**Hotel delivery robot: product brief**

**Who and why**
- Our customers rent and service robots for hotels. Night staff lose time carrying towels, snacks and parcels to rooms.
- The robot carries goods in a locked bay, rides the lift, and lets only the guest take them. Staff enter the room number on the robot.

**Volume and price**
- 1,000 a year. A mid-priced product: cost matters, but guests see it up close.

**Load and size**
- Payload 10 kg; the bay takes a box 260 wide, 220 high and 300 deep.
- At most 450 wide, 550 long, 1,050 high (mm), and 50 kg empty.
- Turns on the spot within a 650 mm circle, for shared lifts.

**Driving**
- 1 m/s; eight hours on a charge, recharged within six.
- Crosses 10 mm steps, 30 mm lift gaps and 5 degree ramps, loaded.
- Stops from full speed within 0.6 m, on ramps too, and if power fails.
- Never drives down stairs. Visible from every side in a dim corridor.
- A bystander at either end can stop it by hand.
- When empty, stays upright under a push of a fifth of its weight at 0.9 m height.

**Bay door**
- Opens or closes by itself within 4 s, without sweeping the space where the guest stands.
- Presses on a hand or arm with no more than 50 N.
- Stays locked without power; staff can still open it then.
- Half a litre of spilt drink stays away from the electrics.

**Must mate with**
- The fleet's docks: two spring contacts, 88 and 112 mm above the floor, 25.5 V, 7 A. Contacts on the robot are dead away from the dock.

**Service**
- Battery and drive wheels are changed without dismantling the upper body.
- Staff can wheel away a robot with a flat battery.

**Design reasoning**

**What the brief loads onto the floor**

I plan for 45 kg empty, so 55 kg loaded, or 540 N. A 5 degree ramp pulls back with 540 × sin 5° = 47 N. The harder cases are the step, the stop and the push at the top. They decide the chassis.

**Turning in a lift**

With two drive wheels in the middle of the length, the robot turns within its own outline. The farthest corner is 274 mm from the centre, a 548 mm circle. With the drive wheels 150 mm farther back, the same body sweeps about 810 mm, which fails. A middle axle needs support at both ends, so there are four casters and six wheels.

Six wheels on a rigid frame lose drive at the foot of a ramp. There the casters lift the middle by about 7 mm. The drive wheels therefore move 15 mm up and down.

**Keeping the drive wheels pressed down**

Each wheel hangs on a milled aluminium carrier that slides on two upright 12 mm rods. A trailing arm is simpler, but braking then changes the wheel's load: 71 N at the floor, with a pivot 70 mm up and a 100 mm arm, shifts it by 50 N. A vertical slide doesn't.

The wheel stands 44 mm outboard of the rods. In plain bushes with a friction of 0.2, that lever holds back about 48 N of each side's 116 N spring force. Long ball bushings avoid this.

Four springs of 2.9 N/mm, squeezed by 20 mm, give 232 N. With the unsprung parts, about 308 N lies on the drive wheels. The casters keep about 133 N empty and 232 N loaded.

Soft springs let the body roll: a side push of 133 × 114 / 900 = 17 N at 0.9 m would start to lift the casters. An 8 mm torsion bar ties the two carriers, so against a side push the body stands on the drive wheels' track.

**Motors, brakes and the step**

Bought 140 mm hub motors give 5 N m each, 9 N m at peak, and need no gearbox. At 136 rpm they run 1 m/s. The ramp takes 47 × 0.07 / 2 = 1.6 N m a wheel.

The casters meet the step first. With half their load in front, 75 mm wheels need about 108 N to mount 10 mm. That is 3.8 N m a motor and a friction of 0.35. With 50 mm casters it is 155 N, 5.4 N m and 0.5, which is over the rated torque and doubtful on a damp floor. In a 30 mm gap the 75 mm wheel sinks only 3 mm.

Spring-applied brakes of 5 N m sit in the hubs and grip when power goes: 2 × 5 / 0.07 = 143 N. With 60 ms to drop in, the loaded robot stops in 0.25 m on the level. A button on the rear panel frees them from a separate reserve battery, so a dead robot can be pushed.

**A door that stays out of the guest's way**

A hinged door sweeps about 300 mm of corridor. A drawer pushes the payload at the guest and needs heavy slides. A door that rises behind the front panel needs only height, and the screen wants to be high anyway. The door travels 260 mm.

A worm gearmotor turns a 32-tooth pulley, 64 mm a turn, so 95 rpm lifts at 100 mm/s. A force of 40 N needs 0.41 N m. The worm can't be driven backwards, so it is also the lock. A toothed clamp holds the belt by form. Two ball rails guide the door, and acetal shoes hold its foot in the posts' slots. Without power, staff take off the rear panel and turn the motor shaft with a key.

A light curtain reverses the door for an arm, and a sensing edge does so at 10 N. Behind both, the motor current limits closing to 40 N.

**Frame, bay and covers**

A load-bearing shell would have to be taken apart for every repair. Instead, a 6 mm steel bottom plate and a 4 mm deck, 134 mm apart, make the base. Above them a 3 mm steel floor, four 20 mm slotted aluminium posts, a shelf and a top plate carry the bay, electronics and door. The covers only hang on this frame.

The bay liner is one ABS moulding. Its floor falls 1 degree to the rear behind an 18 mm sill, so it holds well over a litre on the level. At the top the sill's ends lap the liner by only 0.1 mm, so a bead of ABS cement seals each end against the liner's flange. The light curtain's lowest beam passes 14 mm above the sill, which would shade a lower one.

**Processes at 1,000 a year**

- Covers are injection moulded in ABS, or flame-retardant PC-ABS round the base, with 3 mm walls and mostly 0.6 to 1 degree of draft. The side shell is the same either way up, so one mould makes both sides.
- Plates and brackets are laser-cut and bent, without tooling. The angle bracket, ten a robot, is stamped.
- Caster housings, four a robot, are die-cast. They close the wheel wells off from the electrics.
- Posts are sawn profile; rods and standoffs are turned.

**Seeing, stopping and power**

A planar lidar looks out through a groove at each end. A depth camera behind the visor sees the floor from 0.3 m ahead and finds stairs. Six drop sensors are the last guard at 0.3 m/s. Stop buttons sit on the front slope of the top cover, beside the camera, and on the rear panel, a contact edge runs round the foot, and light strips wrap all four corners.

The battery is 22.2 V, 30 Ah: 666 Wh / 81 W = 8.2 h of steady rolling. It suits the dock's 25.5 V. At 7 A, 30 Ah takes 4.3 h, about 5 with the slow end of the charge. The relay behind the charging bars is powered by the dock, so they are dead elsewhere.

**Cables, assembly and service**

Motor cables leave through the hollow axles and arch over with slack for the travel. The trunk climbs a rear post in two clips. Leads to the base covers hang in loops, so a cover draws back before it is unplugged.

Assembly runs upward: bottom plate, casters, carriers, springs, deck; then wheels and battery from below; then floor and posts, shelf, bay, door, drive and top plate; covers last. The battery hangs on a tray with four screws. A drive wheel comes out downward after four clamp screws. For both, the base covers come off first, to reach the plugs.

**Check against the brief**

- Payload and box: met. Midway between mouth and feet, 98 N stress the liner's 3 mm floor by 98 × 180 / 4 / 446 = 10 MPa, a quarter of ABS's yield. The door leaves 238 mm above the sill; the bay is 340 deep and still 288 wide at its back.
- Size: met, 409 × 477 × 936 mm over contact edge, charging bars and stop button. Turning circle: met, 548 mm.
- Mass: 45 kg estimated, to be weighed.
- Speed: met, 1 m/s.
- Running time: 8.2 h by calculation, to be tested. An ageing battery soon uses up that margin: at 80% capacity, 8 h need a pack of 8 × 81 / 22.2 / 0.8 = 36.5 Ah. It must replace this one, once its room and charging time are worked out.
- Recharge: about 5 h, to be tested.
- Ramp and gap: met by calculation, the gap only if crossed straight. A caster that swivels over it is 24 mm wide and can drop in; the omni-wheels must cure that.
- Step: the casters mount it. Starting from rest with the drive wheels against it needs a friction of 0.6 and about 5.6 N m a motor, over the rated torque but within the peak; to be tested. On a damp floor it may slip, so the controller must back off and take a run-up.
- Stopping: 0.25 m on the level. On the ramp the body pitches and unloads the wheels; I estimate 0.47 m, to be tested. Full braking needs a friction of at least 143 / 308 = 0.46; the extra wheel load for a damp ramp must be worked out.
- Push at 0.9 m: missed. A fifth of the weight is 88 N. Sideways it bears at most 441 × 155 / 900 = 76 N. Fore and aft, with the wheels held, the near casters lift at about 20 N, and I estimate tipping at about 50 N. A wider track or longer wheelbase would cost compactness, but both must come: the wheels have to stand at least 88 × 900 / 441 = 180 mm from the middle on every side. To stay within 450 × 550 mm, omni-wheels of the same size must replace the casters, which need room to swivel, and the rims beside the drive wheels must lose 5 mm each. The tilt on the springs asks for more reach; a layout must show that it still fits.
- Stairs: camera and drop sensors, to be tested. At 1 m/s the drop sensors act too late, so near mapped stairs, and always in reverse, where no camera looks, the controller must hold the robot to 0.3 m/s.
- Stop by hand: met, with a button 0.92 m above the floor at the front and 0.8 m at the rear. On the nose, 156 mm up, the front one would make a bystander stoop before a moving robot.
- Visibility: lights at four corners; their brightness from the side is to be tested in a dim corridor.
- Door: opens in 2.6 s and closes in 3.5 s, its last 40 mm at 30 mm/s; 40 N limit. Both to be tested.
- Lock and opening without power: met, though the rear panel's six screws must come out first, and the key takes 260 / 64 × 50 = 203 turns. The belt's strength against a forced door isn't worked out yet, and must be.
- Spill: met by calculation with the robot standing, on a level floor and down a 5 degree ramp. There the sill holds 18² / 2 / (tan 5° − tan 1°) × 297 mm = 0.69 litre, or 0.65 with the bay's rounded corners; an 8 mm sill would hold only 0.14. On ramps and while driving, to be tested.
- Dock: met, bars at 88 and 112 mm.
- Service and pushing by hand: met, but battery and wheels need the robot raised by about 120 mm, on a stand still to be designed.
- Cost: not costed; parts, moulds and assembly must be priced before release.
- Lift, room number, guest: radio module and touchscreen are fitted; the lift's link and the guest's way to unlock the bay have yet to be settled.

The contact edge has little give and the skirt is rigid. A touch cuts the drive and sets the brakes, but from full speed the robot still needs 0.25 m to stop, so the sensors must stop the robot before it touches anyone. The lidars must therefore be safety-rated and set the brakes themselves; their size and price have to be worked out.

The model that follows has neither the omni-wheels, with all wheels set farther out, nor the safety-rated lidars, nor the larger battery yet. All three must be in place before it is released.

design.py (build123d, millimetres) builds the pieces and their assembly, and ends with product, the parts list, where each made piece names the folder of its shop programs. Its other words: bodies: what moves as one, the first standing still; joins: how the copies of a body hold; joints: a tree, each at 0 in the pose drawn; stops: copies that meet at the end of a range; couples: gears, screws, belts and cables; rolls: how it runs on the floor; springs: their two ends; cables: drawn only; order: each copy with the way it comes from, and how far; show: about six seconds of the product at work; along: threaded on before the wire is fixed; carries: the load of its use; yearly: how many are made in a year; spec: the ratings, loads, sizes and flows of such a product; drives: what moves each axis; tools: tool points with their payload. Part 1 of 4:

FILE: design.py
"""Hotel delivery robot: a locked bay with a rising door, on a six-wheel differential chassis. The door faces -y."""

import functools
import math

from build123d import *


X, Y, Z = Vector(1, 0, 0), Vector(0, 1, 0), Vector(0, 0, 1)
SIDES = (1, -1)
ON_FLOOR = (Align.CENTER, Align.CENTER, Align.MIN)
HANGING = (Align.CENTER, Align.CENTER, Align.MAX)


def four(x, y):
    return [(i * x, j * y) for j in (-1, 1) for i in SIDES]


def pair(x, y):
    return [(i * x, y) for i in SIDES]


def slope(degrees):
    return math.tan(math.radians(degrees))


# Mouldings
WALL, RIB, SEAM = 3, 1.6, 0.4
DRAFT, LEAST_DRAFT = 1, 0.6
INSIDE_R, NOTCH_DRAFT = WALL / 2, 3  # where two walls meet, and where a notch's edge parts the mould
BOSS_D, PILOT_D, TAPPING_HOLE = 7, 2.8, 3.9  # for 3.5 thread-forming screws
SMALL_BOSS_D, SMALL_PILOT_D = 6, 2.3  # for 2.9 thread-forming screws
CLEAR = {3: 3.4, 4: 4.5, 5: 5.5, 6: 6.6, 8: 8.4, 10: 10.5}  # ISO 273 clearance holes
PITCH = {3: 0.5, 4: 0.7, 5: 0.8, 6: 1, 7: 0.75, 8: 1, 10: 1.5, 22: 1}
SHEET_TAPS = (3, 4, 5)  # holes of these sizes in sheet and plate are tapped
CLINCH_HOLE, CLINCH_D, STANDOFF_HOLE = {4: 5.4}, {4: 7.9}, 4.2  # self-clinching nuts and standoffs
STUD_D, STUD_HEAD, STUD_THREAD, STUD_PLAY = 4.5, (8, 2.2), 9.5, 0.3  # shoulder screws by which side shells and cap hook on
KEYHOLE_D, SHELL_DROP, CAP_SLIDE, SHELL_PAD, SHELL_PAD_Z = 9, 18, 8, (16, 40, 10), 645

# Body
BODY_W, BODY_L, BODY_R = 195, 228, 85  # half width, half length, corner
SEAM_Y, LIP_X = -160, 187  # the front edge of the side shells
HATCH_W = 120  # half width of the rear panel
SILL_Z, PANEL_Z, CAP_Z, BROW_Z, CREASE_Z, TOP_Z = 272, 538, 874, 892, 911, 932
BROW_W, BROW_FOOT = 165, 184  # the step in the cap's lower edge
FLAT_W, FLAT_L, FLAT_R, FLAT_Y = 128, 133, 40, -7  # the cap's flat top
VISOR_W, VISOR_SIDE_Z, VISOR_LOW_Z, VISOR_T = 134, 785, 768, 2.5
VISOR_LAP = 2  # the wall round the recess of the visor
SCREEN_Y, WINDOW = -44, (222, 140)
SCREEN = (232, 150, 10)  # 10.1 inch module, 217 x 136 active
GASKET_T, GASKET_FREE = 2, 3
FRAME_HOLES = four(122, 40)
CAP_STUDS, CAP_SCREWS = four(160, 95), pair(50, 196)
CAP_STOP, CAP_STOP_WALL = (-46, -206), 2.9  # the front stop button, beside the camera, and the cap's thickness there
CAMERA_WINDOW, CAMERA_WINDOW_Z = (130, 70), 843  # behind the visor
SHELL_Z = (SILL_Z + CAP_Z) / 2
SHELL_BOSS_Y, SHELL_BOSS_Z, FLANGE_X = 80, (-285, 0, 285), 180
HATCH_SCREW_X, HATCH_SEAT_Y, HATCH_RIB_H = 85, 216, 9
HATCH_TAB_W, HATCH_SLOT = 40, 1.5  # two tabs of the shelf hold the rear panel's middle, through slots that take up the shelf's height
HATCH_STOP_Z, HATCH_BUTTON_X, SPEAKER_Z, SPEAKER_PITCH = 800, 60, 700, 42
HATCH_CUP = (74, 9)  # wide and shallow: the mushroom stands 9.5 proud for a palm, with 20 round it for fingers
VENT_Z, VENT_PITCH, VENT = (585, 745), 9, (4, 28)
TAB_Z, TAB_W, TAB_T = (552, 845), 20, 2  # the front panel's tabs on the posts

# Door
DOOR_INSET, DOOR_EDGE_Y, DOOR_Z, DOOR_TOP_Z, DOOR_TRAVEL = 12, -166, 278, 560, 260
FEELER_T, FEELER_H, FEELER_LEG = 5, 7, 6  # the sensing edge under the door, flush with it and in its colour
DOOR_BOSS_X, DOOR_BOSS_Z, WEB_Y = 104, (508, 546), -195
SHOE_X, SHOE_Y, SHOE_Z, SHOE_W, SHOE_H, SHOE_T = 170, -162, 315, 16, 32, 4
SHOE_SCREW_X, SHOE_PITCH, SHOE_PLAY, HOOK_DRAFT = 167, 20, 0.3, 2

# Base
SKIRT_W, SKIRT_L, SKIRT_R = 201, 236, 95  # half width at the nose, half length, corner
SKIRT_DRAFT = 0.75  # the sides narrow toward nose and tail
SKIRT_Z, SPLIT_Y, RIM_CHAMFER = 33.5, 5, 4
FRONT_GROOVE = dict(floor=219, ceiling=245, lip=3, end=-133)
REAR_GROOVE = dict(floor=201, ceiling=227, lip=8, end=-25)
GROOVE_BACK_Y, GROOVE_BACK_W = FRONT_GROOVE["end"], 40
FRONT_OPENING, REAR_OPENING = (187, 181, 35), (187, 220, 70)  # in the top ledge
LIGHT = ((73, 161), (189, 161), (197, 183), (86, 183))  # x and z of a light's corners
LIGHT_BOARD, LIGHT_BOARD_AT, LIGHT_HOLES = (80, 38), (116, -212, 163), pair(32, -14)
DIFFUSER_END_Y = -166
STOP_HOLE = 22.3  # IEC 60947-5-1 panel hole
SONAR_Z, SONAR_PITCH, SONAR_D = 197, 26, 14
SONAR_SCREW_X, SONAR_Y, REAR_SONAR_Z = 29, -224, 146
POCKET_Y, POCKET_D, POCKET_TAIL, POCKET_DEPTH = -6, 9, 24, 1.2
LAP_X, LAP_Y, LAP_L = 199, (-17, 24), 194  # the strip behind each side seam
CHARGE_Z, CHARGE_FACE, CHARGE_EARS, CHARGE_SEAT, BLOCK_WALL = 88, (124, 72), four(69, 22), 9, 2.5
BAR, BAR_Z, BAR_PITCH, ROCKER_Z = (110, 10, 12), (0, 24), 80, -22
LUG_T, LUG_REACH, LUG_H, LUG_WINDOW = 0.8, 7, 9, (17, 9)

PLATE_W, PLATE_L, PLATE_R, PLATE_Z, PLATE_T = 194, 228, 88, 30, 6
PLATE_TOP = PLATE_Z + PLATE_T
EDGE_BREAK = 0.4  # on the plate's underside, where hands change wheels and battery
KICK_OUT, KICK_IN, KICK_LIP = 3.3, 12, 3
KICK_HOLE, KICK_SLOT = 4.8, 1  # ISO 273 coarse, drawn out across the robot for the moulding's shrinkage
KICK_SCREWS = [*pair(188, -30), *pair(188, -122), *pair(60, -222)]
EDGE_T, EDGE_LEADS, EDGE_NOTCH = 7, [(49, -PLATE_L), (-49, PLATE_L)], (7, 11)  # the contact edge runs all round, in two halves with a lead each
DECK_Z, DECK_T, DECK_W, DECK_L, DECK_R, TONGUE_W = 170, 4, 194, 192, 60, 64
DECK_TOP = DECK_Z + DECK_T
HORN_X, HORN_W, HORN_Y = 49, 26, WALL + SEAM - SKIRT_L  # the deck's horns, on which the nose bears in a collision
FLOOR_Z, FLOOR_T = 260, 3
FLOOR_TOP = FLOOR_Z + FLOOR_T
SHEET = 2
PILLAR_D, PILLAR_THREAD, BUMP_THREAD = 16, 16, 11.5
STANDOFFS = four(174, 88)
SPACERS = [*pair(150, -100), *pair(110, 70)]
ANGLE_W, ANGLE_H, ANGLE_FOOT, ANGLE_HOLE_Z, ANGLE_SCREWS = 22, 38, 19, 30, pair(5.5, -13)
REAR_ANGLE_X, DECK_ANGLE_X, LINER_ANGLE_X = 92, 45, 100

# Drive wheels and suspension
WHEEL_D, WHEEL_W, WHEEL_X, HUB_D = 140, 45, 155, 104  # 5.5 inch hub motor
AXLE_Z, AXLE_D, AXLE_FLATS = WHEEL_D / 2, 16, 13
ROD_X, ROD_Y, ROD_D, ROD_PLAY, SUSPENSION = 111, 45, 12, 0.01, 15  # hardened shaft, g6; the foot of a 9 degree ramp takes 12.1 of the travel
SPIGOT_D, SPIGOT_L, SPIGOT_PLAY, LEAD_IN, ROD_WASHER = 9, 3.5, 0.02, 0.4, (17, 6.4, 3)  # each rod's foot sits in a reamed hole
CARRIER_W, CARRIER_L, CARRIER_LOW, CARRIER_HIGH = 30, 136, -15, 36  # heights from the axle
CLAMP_L, CLAMP_T, CLAMP_GAP, CLAMP_SCREWS = 40, 8, 0.3, four(8, 13.5)
CARRIER_THREAD, BAR_THREAD, GRIP_THREAD = 13, 7.5, 8
BUSH_D, BUSH_L, BUSH_FLANGE, BUSH_HOLES, BUSH_SEAT, BUSH_THREAD = 21, 57, (27, 42, 6), [(0, -16), (0, 16)], 1.9, 10  # LMH12LUU ball bushing
BUSH_SEATS = (BUSH_D, BUSH_D + 0.5)  # the front bushing locates the carrier; the rear one floats, and is screwed tight where its rod puts it
SPRING_D, SPRING_WIRE, SPRING_COILS, SPRING_FREE = 19, 2, 11.5, 78
SPRING_Z = AXLE_Z + CARRIER_HIGH + BUSH_FLANGE[2]
BUFFER_D, BUFFER_H, BUFFER_STUD = 16, 15, 10
BUMP_Z = AXLE_Z + CARRIER_HIGH + SUSPENSION + BUFFER_H
RING_D, RING_T = 26, AXLE_Z + CARRIER_LOW - SUSPENSION - PLATE_TOP
# A torsion bar ties the two carriers: they rise and drop together, but against a side push the body stands on the drive wheels' track.
ROLL_D, ROLL_BEND, ROLL_Y, ROLL_Z, ROLL_ARM, ROLL_ARM_X = 8, 16, -72, 88, 50, 79
ROLL_BUSH_D, ROLL_BUSH_L, ROLL_BUSH_FLANGE = 10, 10, (15, 1)  # ISO 3547 flanged bush
FORK_X, FORK_T, FORK_H, FORK_Y, FORK_SLOT, FORK_SCREWS, FORK_THREAD = 56, 12, 70, (-22, 7), 8.3, (-15, -2), 13  # y from the bar
HOOD_W, HOOD_R, HOOD_T, HOOD_EAR, HOOD_SCREWS = WHEEL_W + 7, WHEEL_D / 2 + 3, 2, (10, 14, 3), [(33, -48), (33, 48)]
HOOD_AXLE_WAY, HOOD_BRACKET_WAY = 24, (40, 8)

CASTERS = [*pair(114, -160), *pair(126, 148)]
CASTER_D, CASTER_W, CASTER_TRAIL, CASTER_H, CASTER_STEM, CASTER_CUT = 75, 24, 20, 92, (10, 20), 120
# Each stands in a closed housing, whose x points at the drop sensor on its outer side.
HOUSING_TURNS, HOUSING_KNEE, HOUSING_CROWN, HOUSING_TOP = (-30, -150, 60, 120), (58, 22), 30, 5
CAST_FILLET, PIN_DRAFT = 1, 5
STEM_FLATS, STEM_SOCKET_WALL, STEM_SOCKET_H, STEM_SOCKET_PLAY = 30, 2.5, 2.5, 0.4  # a socket under the crown holds the stem's hexagon while its lock nut is turned
EAR_R, EAR_TURNS, EAR_W, EAR_T, EAR_DRAFT = 69, (95, 180, 265), 14, 4, 3
EYE_R, PEDESTAL_R, PEDESTAL_W, PEDESTAL_H, PEDESTAL_DRAFT = 61, 70.5, 36, 32, 2

# Supply and electronics
BATTERY = (140, 118, 104)
STRAP_Y, STRAP_W, STRAP_SCREW_X, PAD_T, PAD_FREE = 48, 20, 83, 4, 6
TRAY_L, TRAY_H, TRAY_SCREWS, BATTERY_WAY, STRAP_WAY = 180, 22, four(STRAP_SCREW_X, 20), (148, 130), (183, 29)
DRIVER, DRIVER_Y, DRIVER_HOLES, DRIVER_LIFT = (92, 146, 32), -141, four(40, 68), 15
POWER_BOARD, POWER_Y, POWER_HOLES = (92, 130), 135, four(41, 60)
CONVERTER_BOARD, CONVERTER_Y, CONVERTER_HOLES = (110, 70), 45, four(50, 30)
CONTROL_BOARD, CONTROL_HOLES = (130, 80), four(60, 35)
BASE_CONTROL_AT, DOOR_CONTROL_AT = (0, -40), (100, 20)
BOARD_T, BOARD_LIFT = 1.6, 8
POWER_SOCKETS = dict(battery=(-24, -55), wheels=(24, -55), charger=(-39, 34), switch=(-3, 1), feed=(12, 1), left_brake=(38, 1), right_brake=(27, 1), hatch=(0, 25), regulator=(33, 26), link=(18, 57))
CONVERTER_SOCKETS = dict(feed=(0, 29), door=(42, -14), base=(42, -3), computer=(42, 17))
CONTROL_SOCKETS = dict(supply=(0, 33), bus_in=(25, 33), gauge=(42, 33), link=(-38, 33), bus_out=(-30, -33), sonar=(-10, -33), motor=(20, -33))
LAMP_SOCKETS, SENSOR_SOCKETS, LIGHT_SOCKET = four(57, 22), [*four(57, 8), *four(47, 8)], (0, -13)
# The depth camera finds stairs and low things: it sees the floor from 0.3 to 4 m ahead, and the brakes stop 1 m/s in 0.25 m.
# Drop sensors outside each caster and at nose and tail are the last guard at the 0.3 m/s of turning and docking (stop 35, lead 57 or more at any slant).
END_DROPS, DROP_PITCH, DROP_EYE, DROP_W, DROP_H = [(20, -213), (-20, 213)], 22, 8, 13, 11
REGULATOR, REGULATOR_AT, REGULATOR_HOLES = (46, 56, 20), (152, 10), [(0, -34), (0, 34)]
IMPACT, IMPACT_AT, IMPACT_HOLES = (24, 24, 10), (-150, 10), [(0, -17), (0, 17)]
RESERVE, RESERVE_AT, RESERVE_HOLES = (92, 58, 44), (96, 98), pair(52, 0)  # beside the way of the door's key
HANGER_X, HANGER_Y, BIGHT_X = 125, (118, 165), 170  # two clips under each corner of the deck carry the covers' service loops
LIDAR_Y, LIDAR_BASE, LIDAR_D, LIDAR_H, LIDAR_HOLES = 168, (56, 56, 22), 50, 50, four(21, 21)
LIDAR_NOTCH_GAP = 2  # from the lidar's notch in a groove to the lidar's front, and to the groove's ceiling
LIDAR_NOTCH_Y = -LIDAR_Y - LIDAR_D / 2 - LIDAR_NOTCH_GAP
RISER_H, RISER_SPAN, RISER_L, RISER_W, RISER_SCREWS = 18, 68, 110, 56, four(48, 15)
TRUNK_WAY, FRONT_WAYS, REAR_WAYS, FLOOR_WAY, WAY_D = (0, 102), pair(75, -95), pair(72, 82), (158, 172), 26
DECK_WAYS = [TRUNK_WAY, *FRONT_WAYS, *REAR_WAYS]
COMPUTER, COMPUTER_AT, COMPUTER_HOLES = (120, 110, 42), (-80, 20), four(50, 61)
PORTS, PORT_PITCH, PORT_Z, PORT = 8, 12, 15, (4, 9, 14)
ROUTER, ROUTER_AT, ROUTER_HOLES = (90, 56, 24), (-60, 128), pair(52, 0)
CAMERA, CAMERA_AT, CAMERA_TILT, CAMERA_PITCH = (90, 25, 25), (0, -194, 866), 40, 45
CAMERA_NECK, CAMERA_PAD_H = 30, 18

# Upper frame
POST, POST_X, POST_Y, POST_BORE = 20, 174, 135, 4.2  # 20 x 20 profile with 6 mm slots
SLOT_W, SLOT_LIP, SLOT_INNER, SLOT_DEPTH = 6.2, 1.8, 11, 6.1
POSTS = four(POST_X, POST_Y)
SHELF_Z, ROOF_Z, FLANGE_L, FLANGE_EDGE = 545, 895, 216, 12
SHELF_TOP, ROOF_TOP = SHELF_Z + SHEET, ROOF_Z + SHEET
SHELF_SCREW_Z = 597
BAY_W, BAY_H, BAY_DEPTH, BAY_R, BAY_Z, MOUTH_Y = 300, 264, 340, 20, 407, -180
BAY_TILT = 2  # less the draft, the floor falls 1 degree to the rear: cans roll away from the door, and a spill stays in
LIP_H, LIP_T, LIP_REACH, LIP_Z = 18, 2, 10, 270.4  # the sill that dams the mouth, and laps over the base's ledge
CURTAIN, CURTAIN_X, CURTAIN_Z, CURTAIN_HOLES, CURTAIN_THREAD, CURTAIN_LEAD = (10, 230, 7), 156, 419, [(1, -80), (1, 80)], 4.5, (1, 102)
LINER_BACK_Y = MOUTH_Y + BAY_DEPTH + WALL
LINER_FEET, LINER_FOOT = [(x, 0) for x in (-85, 0, 85)], (20, 6)
LINER_SCREW_X, LINER_SCREW_Z, LAMP_Z, LAMP_HOLE = 100, 560, 500, 22.5
CLIP_D, CLIP_WALL, CLIP_W, CLIP_REACH, CLIP_Z = 16, 1.5, 12, 16, (380, 575)  # hold the trunk on the rear left post

# Door drive
RAIL_Z, RAIL_L, RAIL_PITCH, RAIL_SCREWS = 555, 320, 20, (10, 110, 210, 310)  # MGN9 rail
RAIL_W, RAIL_H, BLOCK_H, BLOCK_L, BLOCK_Z, BLOCK_HOLES, BLOCK_THREAD = 9, 6.5, 10, 40, 585, four(7.5, 8), 3  # MGN9H block
CHEEK_X = POST_X - POST / 2 - BLOCK_H
PAD_Y, FOOT_H = -165, 3
CHEEK_Z, CHEEK_TOP_Z = SHELF_TOP + FOOT_H, ROOF_Z - BUFFER_H - DOOR_TRAVEL
BELT_X, BELT_Y, BELT_W, BELT_BACK, BELT_TOOTH, PULLEY_Z, IDLER_Z = 72, -152, 6, 0.65, 0.75, 570, 878  # GT2 belt, 680 long
PULLEY_TEETH, BELT_PITCH, PULLEY_D, PULLEY_FLANGE, IDLER_W = 32, 2, 19.9, 25, 9
SHAFT_D, SHAFT_FLAT = 8, 3
MAST_X, MAST_Y, MAST_FOOT, MAST_SCREW_X, MAST_SCREW_Y = 52, (-174, -100), 24, 68, (-130, -110)
MOTOR_HOLES = [(y, z) for y in (-9, 33) for z in (-14, 14)]
GRIP, GRIP_Z, GRIP_PITCH, GRIP_GROOVE, GRIP_T = (24, 20), 596, 15, 0.6, 3
LEAD_X, LEAD_Y, LEAD_CLIP, LEAD_CLIP_Z, MAST_CLIP = 130, -208, (3, 1, 7, 7), 608, (-114, 745)  # the sensing edge's lead; its clips' bore, wall, width and reach
SENSOR_Y, SENSOR_Z, SENSOR_GAP = -164, (GRIP_Z + 4, GRIP_Z + DOOR_TRAVEL - 4), 1


def across(y):
    """The sketch plane at y: x to the right, z up, facing the front."""
    return Plane.XZ.offset(-y)


def seat(at, way):
    """A place at a point, with its z along a way."""
    way = Vector(way)
    return Plane(origin=at, x_dir=Y if abs(way.X) > 0.9 else X, z_dir=way).location


def box(x0, x1, y0, y1, z0, z1):
    return Solid.make_box(x1 - x0, y1 - y0, z1 - z0, Plane((x0, y0, z0)))


def cone(at, way, length, d, draft):
    """A boss, which grows from its seat by the draft; or, with a negative draft, the pin that cores it."""
    return Solid.make_cone(d / 2, d / 2 + length * slope(draft), length, Plane(seat(at, way) * Rot(0, 0, 40)))


def rib(start, end, way, depth):
    """A rib whose crest runs from start to end, and which thickens on its way to the wall."""
    start, end = Vector(start), Vector(end)
    with BuildPart() as part:
        with BuildSketch(Plane(origin=(start + end) / 2, x_dir=end - start, z_dir=-Vector(way)).offset(-depth)):
            Rectangle((end - start).length, RIB + 2 * depth * slope(LEAST_DRAFT))
        extrude(amount=depth, taper=LEAST_DRAFT)
    return part.part


def rounded(points, radius):
    with BuildSketch() as sketch:
        Polygon(*points, align=None)
        fillet(sketch.vertices(), radius)
    return sketch.sketch


def bent(points, t):
    """The section of a strip along a middle line, bent to an inside radius of one thickness."""
    with BuildSketch() as sketch:
        with BuildLine():
            FilletPolyline(*points, radius=1.5 * t)
        trace(line_width=t)
    return sketch.sketch


def flange(corner, out, up, width, height, t):
    """A bend and its leg. corner: the middle of the edge where the two outer faces would meet."""
    out, up = Vector(out), Vector(up)
    with BuildPart() as part:
        with BuildSketch(Plane(origin=corner, x_dir=out, z_dir=out.cross(up))):
            add(bent([(-3 * t, t / 2), (-t / 2, t / 2), (-t / 2, height)], t))
        extrude(amount=width / 2, both=True)
    return part.part


def pin(at, way, d, length):
    """A straight hole or rod, centred on a point."""
    return Solid.make_cylinder(d / 2, length, Plane(seat(at, way)).offset(-length / 2))


def tapped_hole(at, way, d, depth):
    """A blind thread, drilled three pitches deeper."""
    place = Plane(seat(at, way))
    return Solid.make_cylinder(d / 2, depth, place) + Solid.make_cylinder((d - PITCH[d]) / 2, depth + 3 * PITCH[d], place)


def holes(points, d):
    """Cuts round holes in the sketch that is being drawn."""
    with Locations(*points):
        Circle(d / 2, mode=Mode.SUBTRACT)


def spread(centres, pattern):
    return [(x + u, y + v) for x, y in centres for u, v in pattern]


def creases(solid, hollow):
    """The sharp edges of a solid: its inside corners if hollow, else its outside ones."""
    normals = {}
    for face in solid.faces():
        for edge in face.edges():
            normals.setdefault(edge, []).append(face.normal_at(edge @ 0.5))
    sharp = {edge: sides[0] - sides[-1] for edge, sides in normals.items() if sides[0].get_angle(sides[-1]) > 10}
    return [edge for edge, aside in sharp.items() if solid.is_inside(edge @ 0.5 + aside * 0.1) == hollow]


def body_prism(inset, z0, z1):
    """The body's rounded square, set in by so much."""
    with BuildPart() as part:
        with BuildSketch(Plane.XY.offset(z0)):
            RectangleRounded(2 * (BODY_W - inset), 2 * (BODY_L - inset), BODY_R - inset)
        extrude(amount=z1 - z0)
    return part.part


def skirt_x(y, inset=0):
    """Half width of the base's front half, which narrows toward its nose by the draft."""
    return SKIRT_W + (y + SKIRT_L) * slope(SKIRT_DRAFT) - inset


def cup(at, way, grow, d, depth):
    """The recess round a stop button, or with grow its wall."""
    return cone(Vector(at) + Vector(way) * (depth + grow), -Vector(way), depth + grow, d - 4 + 2 * grow, 5)


# ---------------------------------------------------------------- base covers


def skirt_band(inset, low, high, chamfered, rises):
    """A layer of the base's plan. low and high are its heights at the nose; rises tells how each runs back."""
    back, far = 20, SKIRT_L + 10
    run = lambda z, rise, y: (y, z + rise * (y + SKIRT_L) * slope(LEAST_DRAFT))
    with BuildPart() as part:
        with BuildSketch() as plan:
            nose = inset - SKIRT_L
            Polygon((-skirt_x(back, inset), back), (-skirt_x(nose, inset), nose), (skirt_x(nose, inset), nose), (skirt_x(back, inset), back), align=None)
            fillet(plan.vertices().group_by(Axis.Y)[0], SKIRT_R - inset)
        extrude(amount=SILL_Z + 20)
        with BuildSketch(Plane.YZ):
            Polygon(run(low, rises[0], -far), run(low, rises[0], far), run(high, rises[1], far), run(high, rises[1], -far), align=None)
        extrude(amount=far, both=True, mode=Mode.INTERSECT)
        if chamfered:
            chamfer([e for e in part.faces().sort_by(Axis.Z)[-1].edges() if e.center().Y < back - 1], chamfered)
    return part.part


def eased(room):
    """A layer of the room in the base with its corners rounded, but for its open bottom and back."""
    return room.fillet(INSIDE_R, [e for e in creases(room, hollow=False) if e.center().Y < 0 and e.center().Z > PLATE_TOP])


def skirt_lines(inset=0):
    """The heights of the base's lower and upper edge at the nose, from where they run apart by the draft."""
    fall = (SKIRT_L + SPLIT_Y) * slope(LEAST_DRAFT)
    return SKIRT_Z + fall - inset, SILL_Z - SEAM - fall - inset


@functools.cache
def skirt_body(inset, split_y, floor, ceiling, lip, end):
    """One half of the base with its scanner groove, solid: the outside, or with an inset the room in it."""
    (low, top), ease = skirt_lines(inset), inset * 0.6
    wide, back = SKIRT_W + 15, 30
    rake = math.hypot(1, (end - GROOVE_BACK_Y) / (wide - GROOVE_BACK_W))
    pier = [(-wide, end + inset * rake), (-GROOVE_BACK_W, GROOVE_BACK_Y + inset * rake)]
    bands = [skirt_band(inset, low, floor - inset, lip - ease, (-1, 1)), skirt_band(inset, ceiling + inset, top, RIM_CHAMFER - ease, (-1, 1))]
    with BuildPart() as part:
        add(skirt_band(inset, floor - 20, ceiling + 10, 0, (0, 0)))
        with BuildSketch():
            Polygon((-wide, back), *pier, *[(-x, y) for x, y in pier[::-1]], (wide, back), align=None)
        extrude(amount=SILL_Z + 20, mode=Mode.INTERSECT)
        if inset:
            fillet([e for e in part.edges().filter_by(Axis.Z) if e.center().Y < 0], INSIDE_R)
        for band in bands:
            add(eased(band) if inset else band)
        split(bisect_by=across(split_y + inset), keep=Keep.TOP)
        if not inset:
            fillet(creases(part.part, hollow=True), INSIDE_R)  # the back of the groove
    return part.part


def light_window(grow):
    """The prism of the light on the +x side, drafted so that the diffuser enters from inside."""
    reach = 100
    with BuildPart() as part:
        with BuildSketch(across(reach - SKIRT_L - 5)):
            add(rounded(LIGHT, 4))
            offset(amount=grow + 0.5)
        extrude(amount=reach, taper=LEAST_DRAFT)
    return part.part


def lidar_notch(floor, ceiling):
    """The notch in a groove's floor and back wall through which the lidar stands; it widens toward the back."""
    half, back = LIDAR_D / 2 + 3, GROOVE_BACK_Y + 10
    with BuildPart() as part:
        with BuildSketch(Plane.XY.offset(floor - WALL - 1)) as notch:
            Polygon(*pair(-half, LIDAR_NOTCH_Y), *pair(half + (back - LIDAR_NOTCH_Y) * slope(NOTCH_DRAFT), back), align=None)
            fillet(notch.vertices().group_by(Axis.Y)[0], LIDAR_D / 2)
        extrude(amount=ceiling - floor + WALL - LIDAR_NOTCH_GAP + 1)
    return part.part


def skirt_half(split_y, groove, opening):
    """What both halves share: shell, ledge, scanner notch, light windows and the bosses of the light boards."""
    wide, long, corner = opening
    x, y, z = LIGHT_BOARD_AT
    posts = [(side * (x + u), y - BOARD_T, z + v) for side in SIDES for u, v in LIGHT_HOLES]
    with BuildPart() as part:
        add(skirt_body(0, split_y, **groove))
        add(skirt_body(WALL, split_y, **groove), mode=Mode.SUBTRACT)
        with BuildSketch(Plane.XY.offset(SILL_Z - 10)) as ledge:
            flare = (long + 20) * slope(LEAST_DRAFT)
            Polygon((-wide - flare, 20), (-wide, -long), (wide, -long), (wide + flare, 20), align=None)
            fillet(ledge.vertices().group_by(Axis.Y)[0], corner)
        extrude(amount=20, mode=Mode.SUBTRACT)
        add(lidar_notch(groove["floor"], groove["ceiling"]), mode=Mode.SUBTRACT)
        window = light_window(0)
        add([window, window.mirror(Plane.YZ)], mode=Mode.SUBTRACT)
        inside = skirt_band(WALL / 2, SKIRT_Z, SILL_Z, 0, (0, 0))
        add([cone(at, -Y, 25, SMALL_BOSS_D, LEAST_DRAFT) & inside for at in posts])
        add([cone(at, -Y, 9 if abs(at[0]) > x else 17, SMALL_PILOT_D, -LEAST_DRAFT / 2) for at in posts], mode=Mode.SUBTRACT)
    return part.part


def screw_pocket(side, z):
    """A tear-shaped pocket in the base's side, with its screw hole."""
    with BuildPart() as part:
        with BuildSketch(Plane(side_screw(side, z))) as tear:
            with Locations((0, 0)):
                Circle(POCKET_D / 2)
            with Locations((1 - POCKET_TAIL, 0)):
                Circle(1)
            make_hull(tear.edges())
        extrude(amount=POCKET_DEPTH + 2)
        add(pin(side_screw(side, z).position, X, CLEAR[4], 2 * WALL))
    return part.part


def side_screw(side, z):
    """The floor of a screw pocket."""
    return seat((side * skirt_x(POCKET_Y, POCKET_DEPTH), POCKET_Y, z), X * side)


SIDE_SCREW_Z = (PLATE_TOP + ANGLE_HOLE_Z, DECK_TOP + ANGLE_HOLE_Z)
REAR_SCREWS = [*pair(REAR_ANGLE_X, PLATE_TOP + ANGLE_HOLE_Z), *pair(DECK_ANGLE_X, DECK_Z - ANGLE_HOLE_Z)]


def sonar_mount(z):
    """The two bosses of a sonar, and what is cut for it: their pilots and two windows."""
    inner = WALL - SKIRT_L
    bosses = [(x, SONAR_Y, z) for x, _ in pair(SONAR_SCREW_X, 0)]
    cuts = [*[pin((x, inner, z), Y, SONAR_D + 0.4, 4 * WALL) for x, _ in pair(SONAR_PITCH / 2, 0)], *[cone(at, -Y, SONAR_Y - inner, SMALL_PILOT_D, -LEAST_DRAFT) for at in bosses]]
    return [cone(at, -Y, SONAR_Y - inner + 1, SMALL_BOSS_D, LEAST_DRAFT) for at in bosses], cuts


def make_base_front():
    inner = WALL - SKIRT_L
    bosses, cuts = sonar_mount(SONAR_Z)
    with BuildPart() as part:
        add(skirt_half(SPLIT_Y, FRONT_GROOVE, FRONT_OPENING))
        add(bosses)
        add(cuts, mode=Mode.SUBTRACT)
        for side in SIDES:
            # ribs that stiffen the nose
            add(rib((side * 40, inner + 11, PLATE_TOP + 0.2), (side * 40, inner + 11, 110), -Y, 12))
            add([screw_pocket(side, z) for z in SIDE_SCREW_Z], mode=Mode.SUBTRACT)
    return part.part


def make_base_rear():
    inner = WALL - SKIRT_L
    bosses, cuts = sonar_mount(REAR_SONAR_Z)
    with BuildPart() as part:
        add(skirt_half(-SPLIT_Y - SEAM, REAR_GROOVE, REAR_OPENING))
        # sonar, charging window and fixing holes
        add(bosses)
        add(cuts, mode=Mode.SUBTRACT)
        with BuildSketch(across(inner)):
            with Locations((0, CHARGE_Z)):
                RectangleRounded(CHARGE_FACE[0] + 1, CHARGE_FACE[1] + 1, 6.5)
            with Locations(*REAR_SCREWS):
                Circle(CLEAR[4] / 2)
        extrude(amount=WALL, mode=Mode.SUBTRACT)
        for x, z in CHARGE_EARS:
            at = (x, CHARGE_SEAT - SKIRT_L, CHARGE_Z + z)
            add(cone(at, -Y, CHARGE_SEAT - WALL + 1, SMALL_BOSS_D, LEAST_DRAFT))
            add(cone(at, -Y, CHARGE_SEAT - 1.5, SMALL_PILOT_D, -LEAST_DRAFT), mode=Mode.SUBTRACT)
    return part.part


LAP_Z = sum(SIDE_SCREW_Z) / 2


def make_seam_strip():
    """Bonded inside the rear half's side, it laps under the front half, and the side screws clamp it. x is the robot's y, and z points outward."""
    front, rear = LAP_Y
    under_front = [(y, skirt_x(y, WALL) - LAP_X) for y in (SPLIT_Y, front + 2)]
    under_rear = [(y, skirt_x(-y, WALL) - LAP_X) for y in (rear, SPLIT_Y + SEAM)]
    with BuildPart() as part:
        with BuildSketch(Plane.XZ):
            Polygon((front, 0), (rear, 0), *under_rear, *under_front, (front, 1), align=None)
        extrude(amount=LAP_L / 2, both=True)
        with BuildSketch():
            with Locations(*[(POCKET_Y, z - LAP_Z) for z in SIDE_SCREW_Z]):
                SlotCenterToCenter(2, CLEAR[4])
        extrude(amount=WALL, mode=Mode.SUBTRACT)
    return part.part


def skirt_layer(inset):
    return skirt_band(inset, SKIRT_Z, SILL_Z, 0, (0, 0))


@functools.cache
def make_diffuser_left():
    with BuildPart() as part:
        add(light_window(-0.2) & (skirt_layer(0) - skirt_layer(WALL)))
        # bonding flange
        add((light_window(3.5) - light_window(-2)) & (skirt_layer(WALL) - skirt_layer(WALL + 2)) & box(0, LIGHT[2][0] - 2, -SKIRT_L, 0, 0, SILL_Z))
        split(bisect_by=across(DIFFUSER_END_Y), keep=Keep.TOP)
    return part.part


def make_diffuser_right():
    with BuildPart() as part:
        add(mirror(make_diffuser_left(), Plane.YZ, mode=Mode.PRIVATE))
    return part.part


def kick_outline(grow):
    with BuildSketch() as sketch:
        RectangleRounded(2 * (PLATE_W + grow), 2 * (PLATE_L + grow), PLATE_R + grow)
    return sketch.sketch


def make_kick_strip():
    """Half of the dark lower edge; z = 0 lies on the plate's underside."""
    with BuildPart() as part:
        extrude(kick_outline(KICK_OUT).moved(Pos(0, 0, -WALL)), WALL + KICK_LIP, taper=DRAFT)
        extrude(kick_outline(KICK_OUT - WALL).moved(Pos(0, 0, KICK_LIP)), -KICK_LIP, taper=DRAFT, mode=Mode.SUBTRACT)
        extrude(kick_outline(-KICK_IN), -WALL, mode=Mode.SUBTRACT)
        # clear of the casters, of the drop sensors' view and of the contact edge's lead
        with BuildSketch():
            with Locations(*[(x, -abs(y)) for x, y in CASTERS]):
                Circle(CASTER_CUT / 2)
            with Locations(END_DROPS[0], *[(x, -abs(y)) for x, y in plan_of(CORNER_DROPS)]):
                Circle(DROP_EYE / 2 + 1)
        extrude(amount=-WALL, mode=Mode.SUBTRACT)
        with BuildSketch():
            with Locations(EDGE_LEADS[0]):
                Rectangle(EDGE_NOTCH[0], 4 * KICK_OUT)
        extrude(amount=KICK_LIP, mode=Mode.SUBTRACT)
        with BuildSketch():
            with Locations(*KICK_SCREWS):
                SlotCenterToCenter(KICK_SLOT, KICK_HOLE)
        extrude(amount=-WALL, mode=Mode.SUBTRACT)
        split(bisect_by=across(-SEAM), keep=Keep.TOP)
    return part.part


def make_charge_block():
    """A tray that sinks the charging bars and the main switch into the tail; z = 0 is its rim."""
    t, (w, h), rim = BLOCK_WALL, CHARGE_FACE, 2
    with BuildPart() as part:
        with BuildSketch(Plane.XY.offset(-CHARGE_SEAT)):
            RectangleRounded(w + 0.3, h + 0.3, 6)
        extrude(amount=CHARGE_SEAT, taper=DRAFT)
        with BuildSketch():
            RectangleRounded(w - 2 * rim + 0.6, h - 2 * rim + 0.6, 6 - rim)
        extrude(amount=-CHARGE_SEAT, taper=DRAFT, mode=Mode.SUBTRACT)
        with BuildSketch(Plane.XY.offset(-CHARGE_SEAT)):
            RectangleRounded(w + 26, h + 6, 6)
            holes(CHARGE_EARS, 3.3)
            holes([p for z in BAR_Z for p in pair(BAR_PITCH / 2, z)], CLEAR[4])
            with Locations(*[(LUG_REACH / 2 - 1, z) for z in BAR_Z]):
                SlotOverall(*LUG_WINDOW, mode=Mode.SUBTRACT)  # the lugs bear on the bars themselves
            with Locations((0, ROCKER_Z)):
                Rectangle(19, 12.7, mode=Mode.SUBTRACT)  # snap-in rocker switch
        extrude(amount=-t)
    return part.part


# ---------------------------------------------------------------- body covers


def brow(grow, z0):
    """What the front panel takes out of the cap's lower edge, in a piece whose origin is at z0."""
    foot, top = CAP_Z - z0, BROW_Z - z0
    run = (BROW_FOOT - BROW_W) / (top - foot)
    with BuildPart() as part:
        with BuildSketch(across(SEAM_Y)) as step:
            Polygon(*pair(-BROW_FOOT - run - grow, foot - 1), *pair(BROW_W + grow / 2, top + grow), align=None)
            fillet(step.vertices().group_by(Axis.Y)[-1], 8)
        extrude(amount=BODY_L)
    return part.part


@functools.cache
def cap_body(inset):
    lean = (CREASE_Z - CAP_Z) * slope(DRAFT)
    crease, top = CREASE_Z - CAP_Z - inset * 0.75, TOP_Z - CAP_Z - inset
    with BuildPart() as part:
        with BuildSketch(Plane.XY.offset(SEAM - inset)):
            RectangleRounded(2 * (BODY_W - inset), 2 * (BODY_L - inset), BODY_R - inset)
        with BuildSketch(Plane.XY.offset(crease)):
            RectangleRounded(2 * (BODY_W - inset - lean), 2 * (BODY_L - inset - lean), BODY_R - inset - lean)
        with BuildSketch(Plane.XY.offset(top)):
            with Locations((0, FLAT_Y)):
                RectangleRounded(2 * FLAT_W, 2 * FLAT_L, FLAT_R)
        loft(ruled=True)
        fillet([e for e in part.edges() if abs(e.center().Z - crease) < 0.01], 4 - inset)
        fillet(part.faces().sort_by(Axis.Z)[-1].edges(), 30 - inset)
    return part.part


def cap_stop():
    """The seat of the front stop button, on the cap's front slope."""
    (x, y), edge, rise = CAP_STOP, FLAT_Y - FLAT_L, TOP_Z - CREASE_Z
    run = edge + BODY_L - (CREASE_Z - CAP_Z) * slope(DRAFT)
    return seat((x, y, TOP_Z + (y - edge) * rise / run), Vector(0, -rise, run).normalized())


def make_top_cap():
    top, under = TOP_Z - CAP_Z, ROOF_TOP - CAP_Z
    frame = top - WALL - GASKET_T - SCREEN[2]
    with BuildPart() as part:
        add(cap_body(0))
        add(cap_body(WALL), mode=Mode.SUBTRACT)
        add(brow(SEAM, CAP_Z), mode=Mode.SUBTRACT)
        with BuildSketch(Plane.XY.offset(top - WALL - 1)):
            with Locations((0, SCREEN_Y)):
                RectangleRounded(*WINDOW, 2)
        extrude(amount=WALL + 2, mode=Mode.SUBTRACT)
        add(pin(cap_stop().position - Z * CAP_Z, Z, STOP_HOLE + 1, 6 * WALL), mode=Mode.SUBTRACT)  # upright, as the mould opens
        # bosses for the top plate and the screen's frame
        inside = cap_body(WALL / 2)
        for spots, deep in ((CAP_STUDS, 20), (CAP_SCREWS, 16)):
            add([cone((x, y, under), Z, deep + 5, BOSS_D, LEAST_DRAFT) & inside for x, y in spots])
            add([cone((x, y, under), Z, deep, PILOT_D, -LEAST_DRAFT / 2) for x, y in spots], mode=Mode.SUBTRACT)
        for x, y in FRAME_HOLES:
            add(cone((x, y + SCREEN_Y, frame), Z, top - frame - WALL / 2, BOSS_D, LEAST_DRAFT))
            add(cone((x, y + SCREEN_Y, frame), Z, top - frame - WALL, PILOT_D, -LEAST_DRAFT), mode=Mode.SUBTRACT)
        for x, y in four(60, SCREEN[1] / 2 + 1.2):
            add(rib((x - 12, y + SCREEN_Y, top - WALL - 6), (x + 12, y + SCREEN_Y, top - WALL - 6), Z, 7))
        add([rib((-FLAT_W + 30, y, top - WALL - 8), (FLAT_W - 30, y, top - WALL - 8), Z, 9) for y in (55, 100)])
    return part.part


def visor_prism(grow, z0):
    """The visor's outline, drawn through the front."""
    w, side, low, top = VISOR_W + grow, VISOR_SIDE_Z - z0 - grow, VISOR_LOW_Z - z0 - grow, BROW_Z - z0 + 5
    with BuildPart() as part:
        with BuildSketch(across(WEB_Y)) as outline:
            with BuildLine():
                Polyline((-w, side), (-w, top), (w, top), (w, side))
                ThreePointArc((w, side), (0, low), (-w, side))
            make_face()
            fillet(outline.vertices().group_by(Axis.Y)[0], 3 + grow)
        extrude(amount=50)
    return part.part


def front_panel_moulding():
    high, post = BROW_Z - PANEL_Z, POST_X + POST / 2
    layer = lambda inset: body_prism(inset, 0, high)
    with BuildPart() as part:
        add(layer(0))
        add(layer(WALL), mode=Mode.SUBTRACT)
        add(visor_prism(VISOR_LAP, PANEL_Z) & (layer(1) - layer(WALL + VISOR_T)))
        add(visor_prism(0.2, PANEL_Z) - layer(VISOR_T), mode=Mode.SUBTRACT)
        split(bisect_by=across(SEAM_Y - SEAM), keep=Keep.TOP)
        add(box(-BODY_L, BODY_L, -2 * BODY_L, 0, CAP_Z - PANEL_Z, high + 1) - brow(0, PANEL_Z), mode=Mode.SUBTRACT)
        # camera window behind the visor, ribs, and tabs for the posts
        with BuildSketch(across(WEB_Y)):
            with Locations((0, CAMERA_WINDOW_Z - PANEL_Z)):
                RectangleRounded(*CAMERA_WINDOW, 5)
        extrude(amount=50, mode=Mode.SUBTRACT)
        add([rib((x, WALL + 4 - BODY_L, 8), (x, WALL + 4 - BODY_L, VISOR_LOW_Z - PANEL_Z - 12), -Y, 5) for x in (-100, -35, 35, 100)])
        root = body_prism(WALL / 2, 0, high)
        for z in TAB_Z:
            with BuildPart(mode=Mode.PRIVATE) as tab:
                with BuildSketch(across(8 - POST_Y)):
                    with Locations((post + TAB_T / 2 + 0.02, z - PANEL_Z)):
                        Rectangle(TAB_T - 0.2, TAB_W)
                extrude(amount=68, taper=-LEAST_DRAFT)
                add(root, mode=Mode.INTERSECT)
            add([tab.part, tab.part.mirror(Plane.YZ)])
    return part.part


TAB_HOLES = [(side * (POST_X + POST / 2 + TAB_T), -POST_Y, z - PANEL_Z) for side in SIDES for z in TAB_Z]


def make_front_panel():
    with BuildPart() as part:
        add(front_panel_moulding())
        add([pin(at, X, CLEAR[4], 3 * TAB_T) for at in TAB_HOLES], mode=Mode.SUBTRACT)
    return part.part


def make_visor():
    high = BROW_Z - VISOR_LOW_Z
    with BuildPart() as part:
        add(body_prism(0, -1, high))
        add(body_prism(VISOR_T, -1, high), mode=Mode.SUBTRACT)
        add(visor_prism(0, VISOR_LOW_Z), mode=Mode.INTERSECT)
    return part.part


SHELL_H = (CAP_Z - SILL_Z) / 2


def make_side_shell():
    """The same either way up, so that one mould serves both sides."""
    inner = BODY_W - WALL
    with BuildPart() as part:
        add(body_prism(0, -SHELL_H, SHELL_H))
        add(body_prism(WALL, -SHELL_H, SHELL_H), mode=Mode.SUBTRACT)
        add(box(HATCH_W, BODY_L, SEAM_Y, BODY_L + 1, -SHELL_H, SHELL_H), mode=Mode.INTERSECT)
        # the lip that narrows the gap beside the door
        with BuildSketch():
            Polygon((LIP_X, SEAM_Y + 0.1), (BODY_W - 2, SEAM_Y), (BODY_W - 2, SEAM_Y + 2.2), (LIP_X, SEAM_Y + 2.1), align=None)
        add(extrude(amount=SHELL_H, both=True, mode=Mode.PRIVATE) & body_prism(WALL / 2, -SHELL_H, SHELL_H))
        # ribs and bosses
        for y, _ in pair(SHELL_BOSS_Y, 0):
            add(rib((inner - 6, y, SHELL_BOSS_Z[0]), (inner - 6, y, SHELL_BOSS_Z[-1]), X, 7))
        for z in (*SHELL_BOSS_Z, -142, 142):
            add(rib((inner - 5, -112, z), (inner - 5, 140, z), X, 6))
        spots = [(FLANGE_X, side * SHELL_BOSS_Y, z) for side in SIDES for z in SHELL_BOSS_Z]
        add([cone(at, X, inner - FLANGE_X + WALL / 2, BOSS_D, LEAST_DRAFT) for at in spots])
        add([cone(at, X, inner - FLANGE_X, PILOT_D, -LEAST_DRAFT) for at in spots], mode=Mode.SUBTRACT)
    return part.part


HATCH_SCREWS = [p for z in SHELL_BOSS_Z for p in pair(HATCH_SCREW_X, z)]


def hatch_recesses(grow):
    """The screw wells and the stop button's cup in the rear panel, or with grow their walls."""
    deep = BODY_L - HATCH_SEAT_Y - WALL + grow
    return [*[cone((x, BODY_L - deep, z), Y, deep, 9.5 + 1.4 * grow, 2) for x, z in HATCH_SCREWS], cup((0, BODY_L, HATCH_STOP_Z - SHELL_Z), -Y, grow, *HATCH_CUP)]

def make_rear_panel():
    """The service hatch, with vents, speaker grille and buttons."""
    inner, stop, speaker = BODY_L - WALL, HATCH_STOP_Z - SHELL_Z, SPEAKER_Z - SHELL_Z
    with BuildPart() as part:
        add(body_prism(0, -SHELL_H, SHELL_H))
        add(body_prism(WALL, -SHELL_H, SHELL_H), mode=Mode.SUBTRACT)
        add(box(SEAM - HATCH_W, HATCH_W - SEAM, 0, BODY_L + 1, -SHELL_H, SHELL_H), mode=Mode.INTERSECT)
        add(hatch_recesses(WALL))
        add(hatch_recesses(0), mode=Mode.SUBTRACT)
        with BuildSketch(across(BODY_L)):
            with Locations(*HATCH_SCREWS):
                Circle(CLEAR[4] / 2)
            with Locations(*pair(HATCH_SCREW_X, SHELL_BOSS_Z[1])):
                SlotCenterToCenter(HATCH_SLOT, CLEAR[4], rotation=90)
            with Locations((0, stop)):
                Circle(STOP_HOLE / 2)
            with Locations(*pair(HATCH_BUTTON_X, stop)):
                Circle(3.5)
            with Locations(*[(0, z - SHELL_Z) for z in VENT_Z]), GridLocations(VENT_PITCH, 0, 17, 1):
                SlotOverall(VENT[1], VENT[0], rotation=90)
            with Locations((0, speaker)), HexLocations(3.5, 5, 5):
                Circle(1.75)
        extrude(amount=5 * WALL, mode=Mode.SUBTRACT)
        for x, z in four(SPEAKER_PITCH / 2 + 1, SPEAKER_PITCH / 2 + 1):
            add(cone((x, inner - 7, speaker + z), Y, 8, SMALL_BOSS_D, LEAST_DRAFT))
            add(cone((x, inner - 7, speaker + z), Y, 8, SMALL_PILOT_D, -LEAST_DRAFT), mode=Mode.SUBTRACT)
        add([rib((x, inner - HATCH_RIB_H, 8 - SHELL_H), (x, inner - HATCH_RIB_H, SHELL_H - 8), Y, HATCH_RIB_H + 1) for x, _ in pair(102, 0)])
        add([rib((-102, inner - 6, z), (102, inner - 6, z), Y, 7) for z in (-190, -70, 70)])
    return part.part


def make_door():
    high, inner = DOOR_TOP_Z - DOOR_Z, DOOR_INSET + WALL - BODY_L
    carrier = [(side * DOOR_BOSS_X, WEB_Y, z - DOOR_Z) for side in SIDES for z in DOOR_BOSS_Z]
    shoes = [(side * SHOE_SCREW_X, SHOE_Y - SHOE_T, SHOE_Z - DOOR_Z + up * SHOE_PITCH / 2) for side in SIDES for up in SIDES]
    with BuildPart() as part:
        add(body_prism(DOOR_INSET, 0, high))
        add(body_prism(DOOR_INSET + WALL, 0, high), mode=Mode.SUBTRACT)
        split(bisect_by=across(DOOR_EDGE_Y), keep=Keep.TOP)
        # ribs and bosses
        inside = body_prism(DOOR_INSET + WALL / 2, 0, high)
        add([cone(at, -Y, WEB_Y - inner + WALL / 2, BOSS_D, LEAST_DRAFT) for at in carrier])
        add([rib((x, inner + 8, 8), (x, inner + 8, high - 8), -Y, 9) for x in (-DOOR_BOSS_X, -35, 35, DOOR_BOSS_X)])
        add([rib((-DOOR_BOSS_X, inner + 7, z), (DOOR_BOSS_X, inner + 7, z), -Y, 8) for z in (20, 90, 160, DOOR_BOSS_Z[0] - DOOR_Z)])
        add([cone(at, -Y, WEB_Y - inner - 1, PILOT_D, -LEAST_DRAFT / 2) for at in carrier], mode=Mode.SUBTRACT)
        add([cone(at, -Y, 25, SMALL_BOSS_D, LEAST_DRAFT) & inside for at in shoes])
        add([cone(at, -Y, 16, SMALL_PILOT_D, -LEAST_DRAFT / 2) for at in shoes], mode=Mode.SUBTRACT)
    return part.part


def bay_body(grow, past):
    """The bay from its mouth to its back wall, with the origin in the middle of the mouth."""
    with BuildPart() as part:
        for y in (-past, BAY_DEPTH + grow):
            wider = grow - y * slope(DRAFT)
            with BuildSketch(across(y)):
                with Locations((0, -y * slope(BAY_TILT))):
                    RectangleRounded(BAY_W + 2 * wider, BAY_H + 2 * wider, BAY_R + wider)
        loft(ruled=True)
        fillet(part.faces().sort_by(Axis.Y)[-1].edges(), 5 + grow)
    return part.part


def bay_liner_moulding():
    low, high, ear = FLOOR_TOP - BAY_Z, SHELF_Z - BAY_Z, LINER_SCREW_Z - BAY_Z
    with BuildPart() as part:
        add(bay_body(WALL, 0))
        with BuildSketch(across(0)):
            with Locations((0, (low + high) / 2)):
                RectangleRounded(BAY_W + 16, high - low, 5)
            with Locations((0, high)):
                RectangleRounded(2 * LINER_SCREW_X + 24, 2 * (ear - high + 8), 5)
            with Locations((0, CURTAIN_Z - BAY_Z)):
                RectangleRounded(2 * CURTAIN_X + CURTAIN[0], CURTAIN[1], 2)
            holes(pair(LINER_SCREW_X, ear), CLEAR[4])
            holes([p for x, z in (*CURTAIN_HOLES, CURTAIN_LEAD) for p in pair(CURTAIN_X + x, CURTAIN_Z - BAY_Z + z)], CLEAR[3])
        extrude(amount=-WALL)
        fillet(creases(part.part, hollow=True), INSIDE_R)
        add(bay_body(0, 1), mode=Mode.SUBTRACT)
        with BuildSketch(across(BAY_DEPTH)):
            with Locations(*pair(LINER_ANGLE_X, low + ANGLE_HOLE_Z)):
                Circle(CLEAR[4] / 2)
        extrude(amount=-WALL, mode=Mode.SUBTRACT)
    return part.part


LAMP_SEAT = (0, BAY_DEPTH + WALL, LAMP_Z - BAY_Z)


def make_bay_liner():
    """Lines the bay behind the door."""
    with BuildPart() as part:
        add(bay_liner_moulding())
        add(pin(LAMP_SEAT, Y, LAMP_HOLE, 3 * WALL), mode=Mode.SUBTRACT)
    return part.part


LIP_TOP = BAY_Z - BAY_H / 2 + LIP_H - LIP_Z
LIP_SECTION = [(0, 0), (0, LIP_TOP), (-LIP_T, LIP_TOP), (-LIP_REACH, 1), (-LIP_REACH, 0)]


def make_bay_sill():
    """Solvent-bonded across the liner's mouth, which it makes a tub of well over a litre; a bead of cement seals each end, and y = 0 is its back."""
    with BuildPart() as part:
        with BuildSketch(Plane.YZ):
            Polygon(*LIP_SECTION, align=None)
        extrude(amount=BAY_W / 2, both=True)
    return part.part


# ---------------------------------------------------------------- chassis


def side_angle(side, z):
    """An angle bracket that stands against the seam strip."""
    return Pos(side * LAP_X, POCKET_Y, z - ANGLE_HOLE_Z) * Rot(0, 0, -side * 90)


ANGLES = {
    "plate": [*[side_angle(side, SIDE_SCREW_Z[0]) for side in SIDES], *[Pos(x, y, PLATE_TOP) for x, y in pair(REAR_ANGLE_X, SKIRT_L - WALL)]],
    "deck top": [side_angle(side, SIDE_SCREW_Z[1]) for side in SIDES],
    "deck under": [Pos(x, y, DECK_Z) * Rot(0, 180, 0) for x, y in pair(DECK_ANGLE_X, SKIRT_L - WALL)],
    "floor": [Pos(x, y, FLOOR_TOP) * Rot(0, 0, 180) for x, y in pair(LINER_ANGLE_X, LINER_BACK_Y)],
}


def angle_feet(*where):
    return [place * Pos(x, y, SHEET) for name in where for place in ANGLES[name] for x, y in ANGLE_SCREWS]


def plan_of(places):
    return [(place.position.X, place.position.Y) for place in places]


KICK_RING = KICK_SCREWS + [(x, -y) for x, y in KICK_SCREWS]
RODS = four(ROD_X, ROD_Y)
BUMPS = pair(ROD_X, 0)
STRAP_SCREWS = four(STRAP_SCREW_X, STRAP_Y)
HOUSINGS = [Pos(x, y, PLATE_TOP) * Rot(0, 0, turn) for (x, y), turn in zip(CASTERS, HOUSING_TURNS)]
EARS = [Rot(0, 0, turn) * Pos(EAR_R, 0, EAR_T) for turn in EAR_TURNS]
HOUSING_FEET = [place * ear for place in HOUSINGS for ear in EARS]
CORNER_DROPS = [place * Pos(EYE_R, 0, PEDESTAL_H) * Rot(0, 0, 90) for place in HOUSINGS]
HOODS = [Pos(side * WHEEL_X, 0, PLATE_TOP) * Rot(0, 0, 90 - 90 * side) for side in SIDES]
HOOD_FEET = [place * Pos(x, y, HOOD_EAR[2]) for place in HOODS for x, y in HOOD_SCREWS]
FORK_FEET = [p for y in FORK_SCREWS for p in pair(FORK_X, ROLL_Y + y)]
# Each clip's screw lies on the side toward its neighbour.
HANGERS = [Pos(x, y + math.copysign(CLIP_REACH, way * y), DECK_Z) * Rot(0, 0, math.copysign(90, way * y)) * Rot(180, 0, 0)
           for ring, way in zip(HANGER_Y, SIDES) for x, y in four(HANGER_X, ring)]


def rod_seats(face):
    """The mouths of the rods' holes in a plate's face."""
    return face.edges().filter_by(GeomType.CIRCLE).filter_by(lambda e: e.is_closed and abs(e.radius - SPIGOT_D / 2) < 0.01)


def bottom_plate_blank():
    with BuildPart() as part:
        with BuildSketch():
            RectangleRounded(2 * PLATE_W, 2 * PLATE_L, PLATE_R)
            with Locations(*pair(WHEEL_X, 0)):
                RectangleRounded(HOOD_W, WHEEL_D + 4, 6, mode=Mode.SUBTRACT)
            # hub motors, casters and battery come out downward
            with Locations(*pair(ROD_X + CARRIER_W / 2, 0)):
                RectangleRounded(2 * CARRIER_W + 2, CLAMP_L + 3, 3, mode=Mode.SUBTRACT)
            holes(CASTERS, CASTER_CUT)
            RectangleRounded(*BATTERY_WAY, 3, mode=Mode.SUBTRACT)
            with GridLocations(0, BATTERY_WAY[1] - STRAP_WAY[1], 1, 2):
                RectangleRounded(*STRAP_WAY, 3, mode=Mode.SUBTRACT)
            holes(END_DROPS + plan_of(CORNER_DROPS), DROP_EYE + 2)
            with Locations(*EDGE_LEADS):
                RectangleRounded(EDGE_NOTCH[0], 2 * EDGE_NOTCH[1], 3, mode=Mode.SUBTRACT)
            holes(STANDOFFS, CLEAR[6])
            holes(RODS, SPIGOT_D)
            holes(FORK_FEET, CLEAR[5])
            holes(plan_of(HOUSING_FEET) + TRAY_SCREWS, 5)
            holes(KICK_RING + plan_of(angle_feet("plate") + HOOD_FEET) + spread([(0, DRIVER_Y)], DRIVER_HOLES), 4)
            holes(spread([(0, POWER_Y)], POWER_HOLES) + spread(END_DROPS, pair(DROP_PITCH / 2, 0)), 3)
        extrude(amount=PLATE_T)
        chamfer(rod_seats(part.faces().sort_by(Axis.Z)[-1]), LEAD_IN)
    return part.part


def open_rims(plate):
    """The edges of a plate's underside that no screw head covers: its outline, its openings and its tapped holes."""
    underside = plate.faces().sort_by(Axis.Z)[0]
    width = lambda wire: round(wire.bounding_box().size.X, 2)
    rims = underside.inner_wires()
    return underside.outer_wire(), [wire for wire in rims if width(wire) > SPIGOT_D], [wire for wire in rims if width(wire) in SHEET_TAPS]


def make_bottom_plate():
    with BuildPart() as part:
        add(bottom_plate_blank())
        outline, openings, threads = open_rims(part.part)
        chamfer([edge for wire in (outline, *openings, *threads) for edge in wire.edges()], EDGE_BREAK)
    return part.part


def make_deck():
    with BuildPart() as part:
        with BuildSketch() as plan:
            RectangleRounded(2 * DECK_W, 2 * DECK_L, DECK_R)
            with Locations((0, DECK_L)):
                RectangleRounded(2 * TONGUE_W, 2 * (PLATE_L - DECK_L), 6)
            with Locations(*pair(HORN_X, -DECK_L)):
                RectangleRounded(HORN_W, 2 * (-HORN_Y - DECK_L), 4)
            fillet([v for v in plan.vertices() if abs(abs(v.Y) - DECK_L) < 0.01 and abs(v.X) < TONGUE_W + 1], 4)
            holes(DECK_WAYS, WAY_D)
            holes(STANDOFFS + SPACERS + BUMPS + RODS, CLEAR[6])  # the rods' heads are screwed tight where they stand
            holes(plan_of(angle_feet("deck top", "deck under") + HANGERS) + spread([(0, -LIDAR_Y)], RISER_SCREWS) + spread([REGULATOR_AT], REGULATOR_HOLES), 4)
            holes(spread([(0, LIDAR_Y)], LIDAR_HOLES), CLEAR[3])
            holes(spread([BASE_CONTROL_AT], CONTROL_HOLES) + spread([(0, CONVERTER_Y)], CONVERTER_HOLES) + spread([IMPACT_AT], IMPACT_HOLES), 3)
        extrude(amount=DECK_T)
    return part.part


def pillar(d, length, thread=PILLAR_THREAD):
    """A turned post with an M6 thread in each end."""
    with BuildPart() as part:
        Cylinder(d / 2, length, align=ON_FLOOR)
        chamfer(part.edges().filter_by(GeomType.CIRCLE), 0.5)
        with BuildSketch(Plane.XZ):
            for z, way in ((0, 1), (length, -1)):
                depths = [(0, 0), (3.3, 0), (3, 0.3), (3, thread), (2.5, thread), (2.5, thread + 3), (0, thread + 4)]
                Polygon(*[(r, z + way * depth) for r, depth in depths][::way], align=None)
        revolve(axis=Axis.Z, mode=Mode.SUBTRACT)
    return part.part


def make_standoff():
    return pillar(PILLAR_D, DECK_Z - PLATE_TOP)


def make_spacer():
    return pillar(PILLAR_D, FLOOR_Z - DECK_TOP)


def make_bump_post():
    return pillar(PILLAR_D, DECK_Z - BUMP_Z, BUMP_THREAD)


ROD_L = DECK_Z - PLATE_TOP + SPIGOT_L


def make_guide_rod():
    """A spigot locates its foot, and its shoulder stands it square on the plate; its head is flat."""
    with BuildPart() as part:
        add(pillar(ROD_D - ROD_PLAY, ROD_L))
        spigot, rod = (SPIGOT_D - SPIGOT_PLAY) / 2, (ROD_D - ROD_PLAY) / 2
        with BuildSketch(Plane.XZ):
            Polygon((spigot - 0.5, 0), (ROD_D, 0), (ROD_D, SPIGOT_L + LEAD_IN), (rod, SPIGOT_L + LEAD_IN), (rod - LEAD_IN, SPIGOT_L), (spigot, SPIGOT_L), (spigot, 0.5), align=None)
        revolve(axis=Axis.Z, mode=Mode.SUBTRACT)
    return part.part


def make_angle_bracket():
    """Its upright's outer face is y = 0."""
    with BuildPart() as part:
        extrude(Plane.YZ * bent([(-ANGLE_FOOT, SHEET / 2), (-SHEET / 2, SHEET / 2), (-SHEET / 2, ANGLE_H)], SHEET), ANGLE_W / 2, both=True)
        add([pin((x, y, 0), Z, CLEAR[4], 3 * SHEET) for x, y in ANGLE_SCREWS], mode=Mode.SUBTRACT)
        add(pin((0, 0, ANGLE_HOLE_Z), Y, CLINCH_HOLE[4], 3 * SHEET), mode=Mode.SUBTRACT)
    return part.part
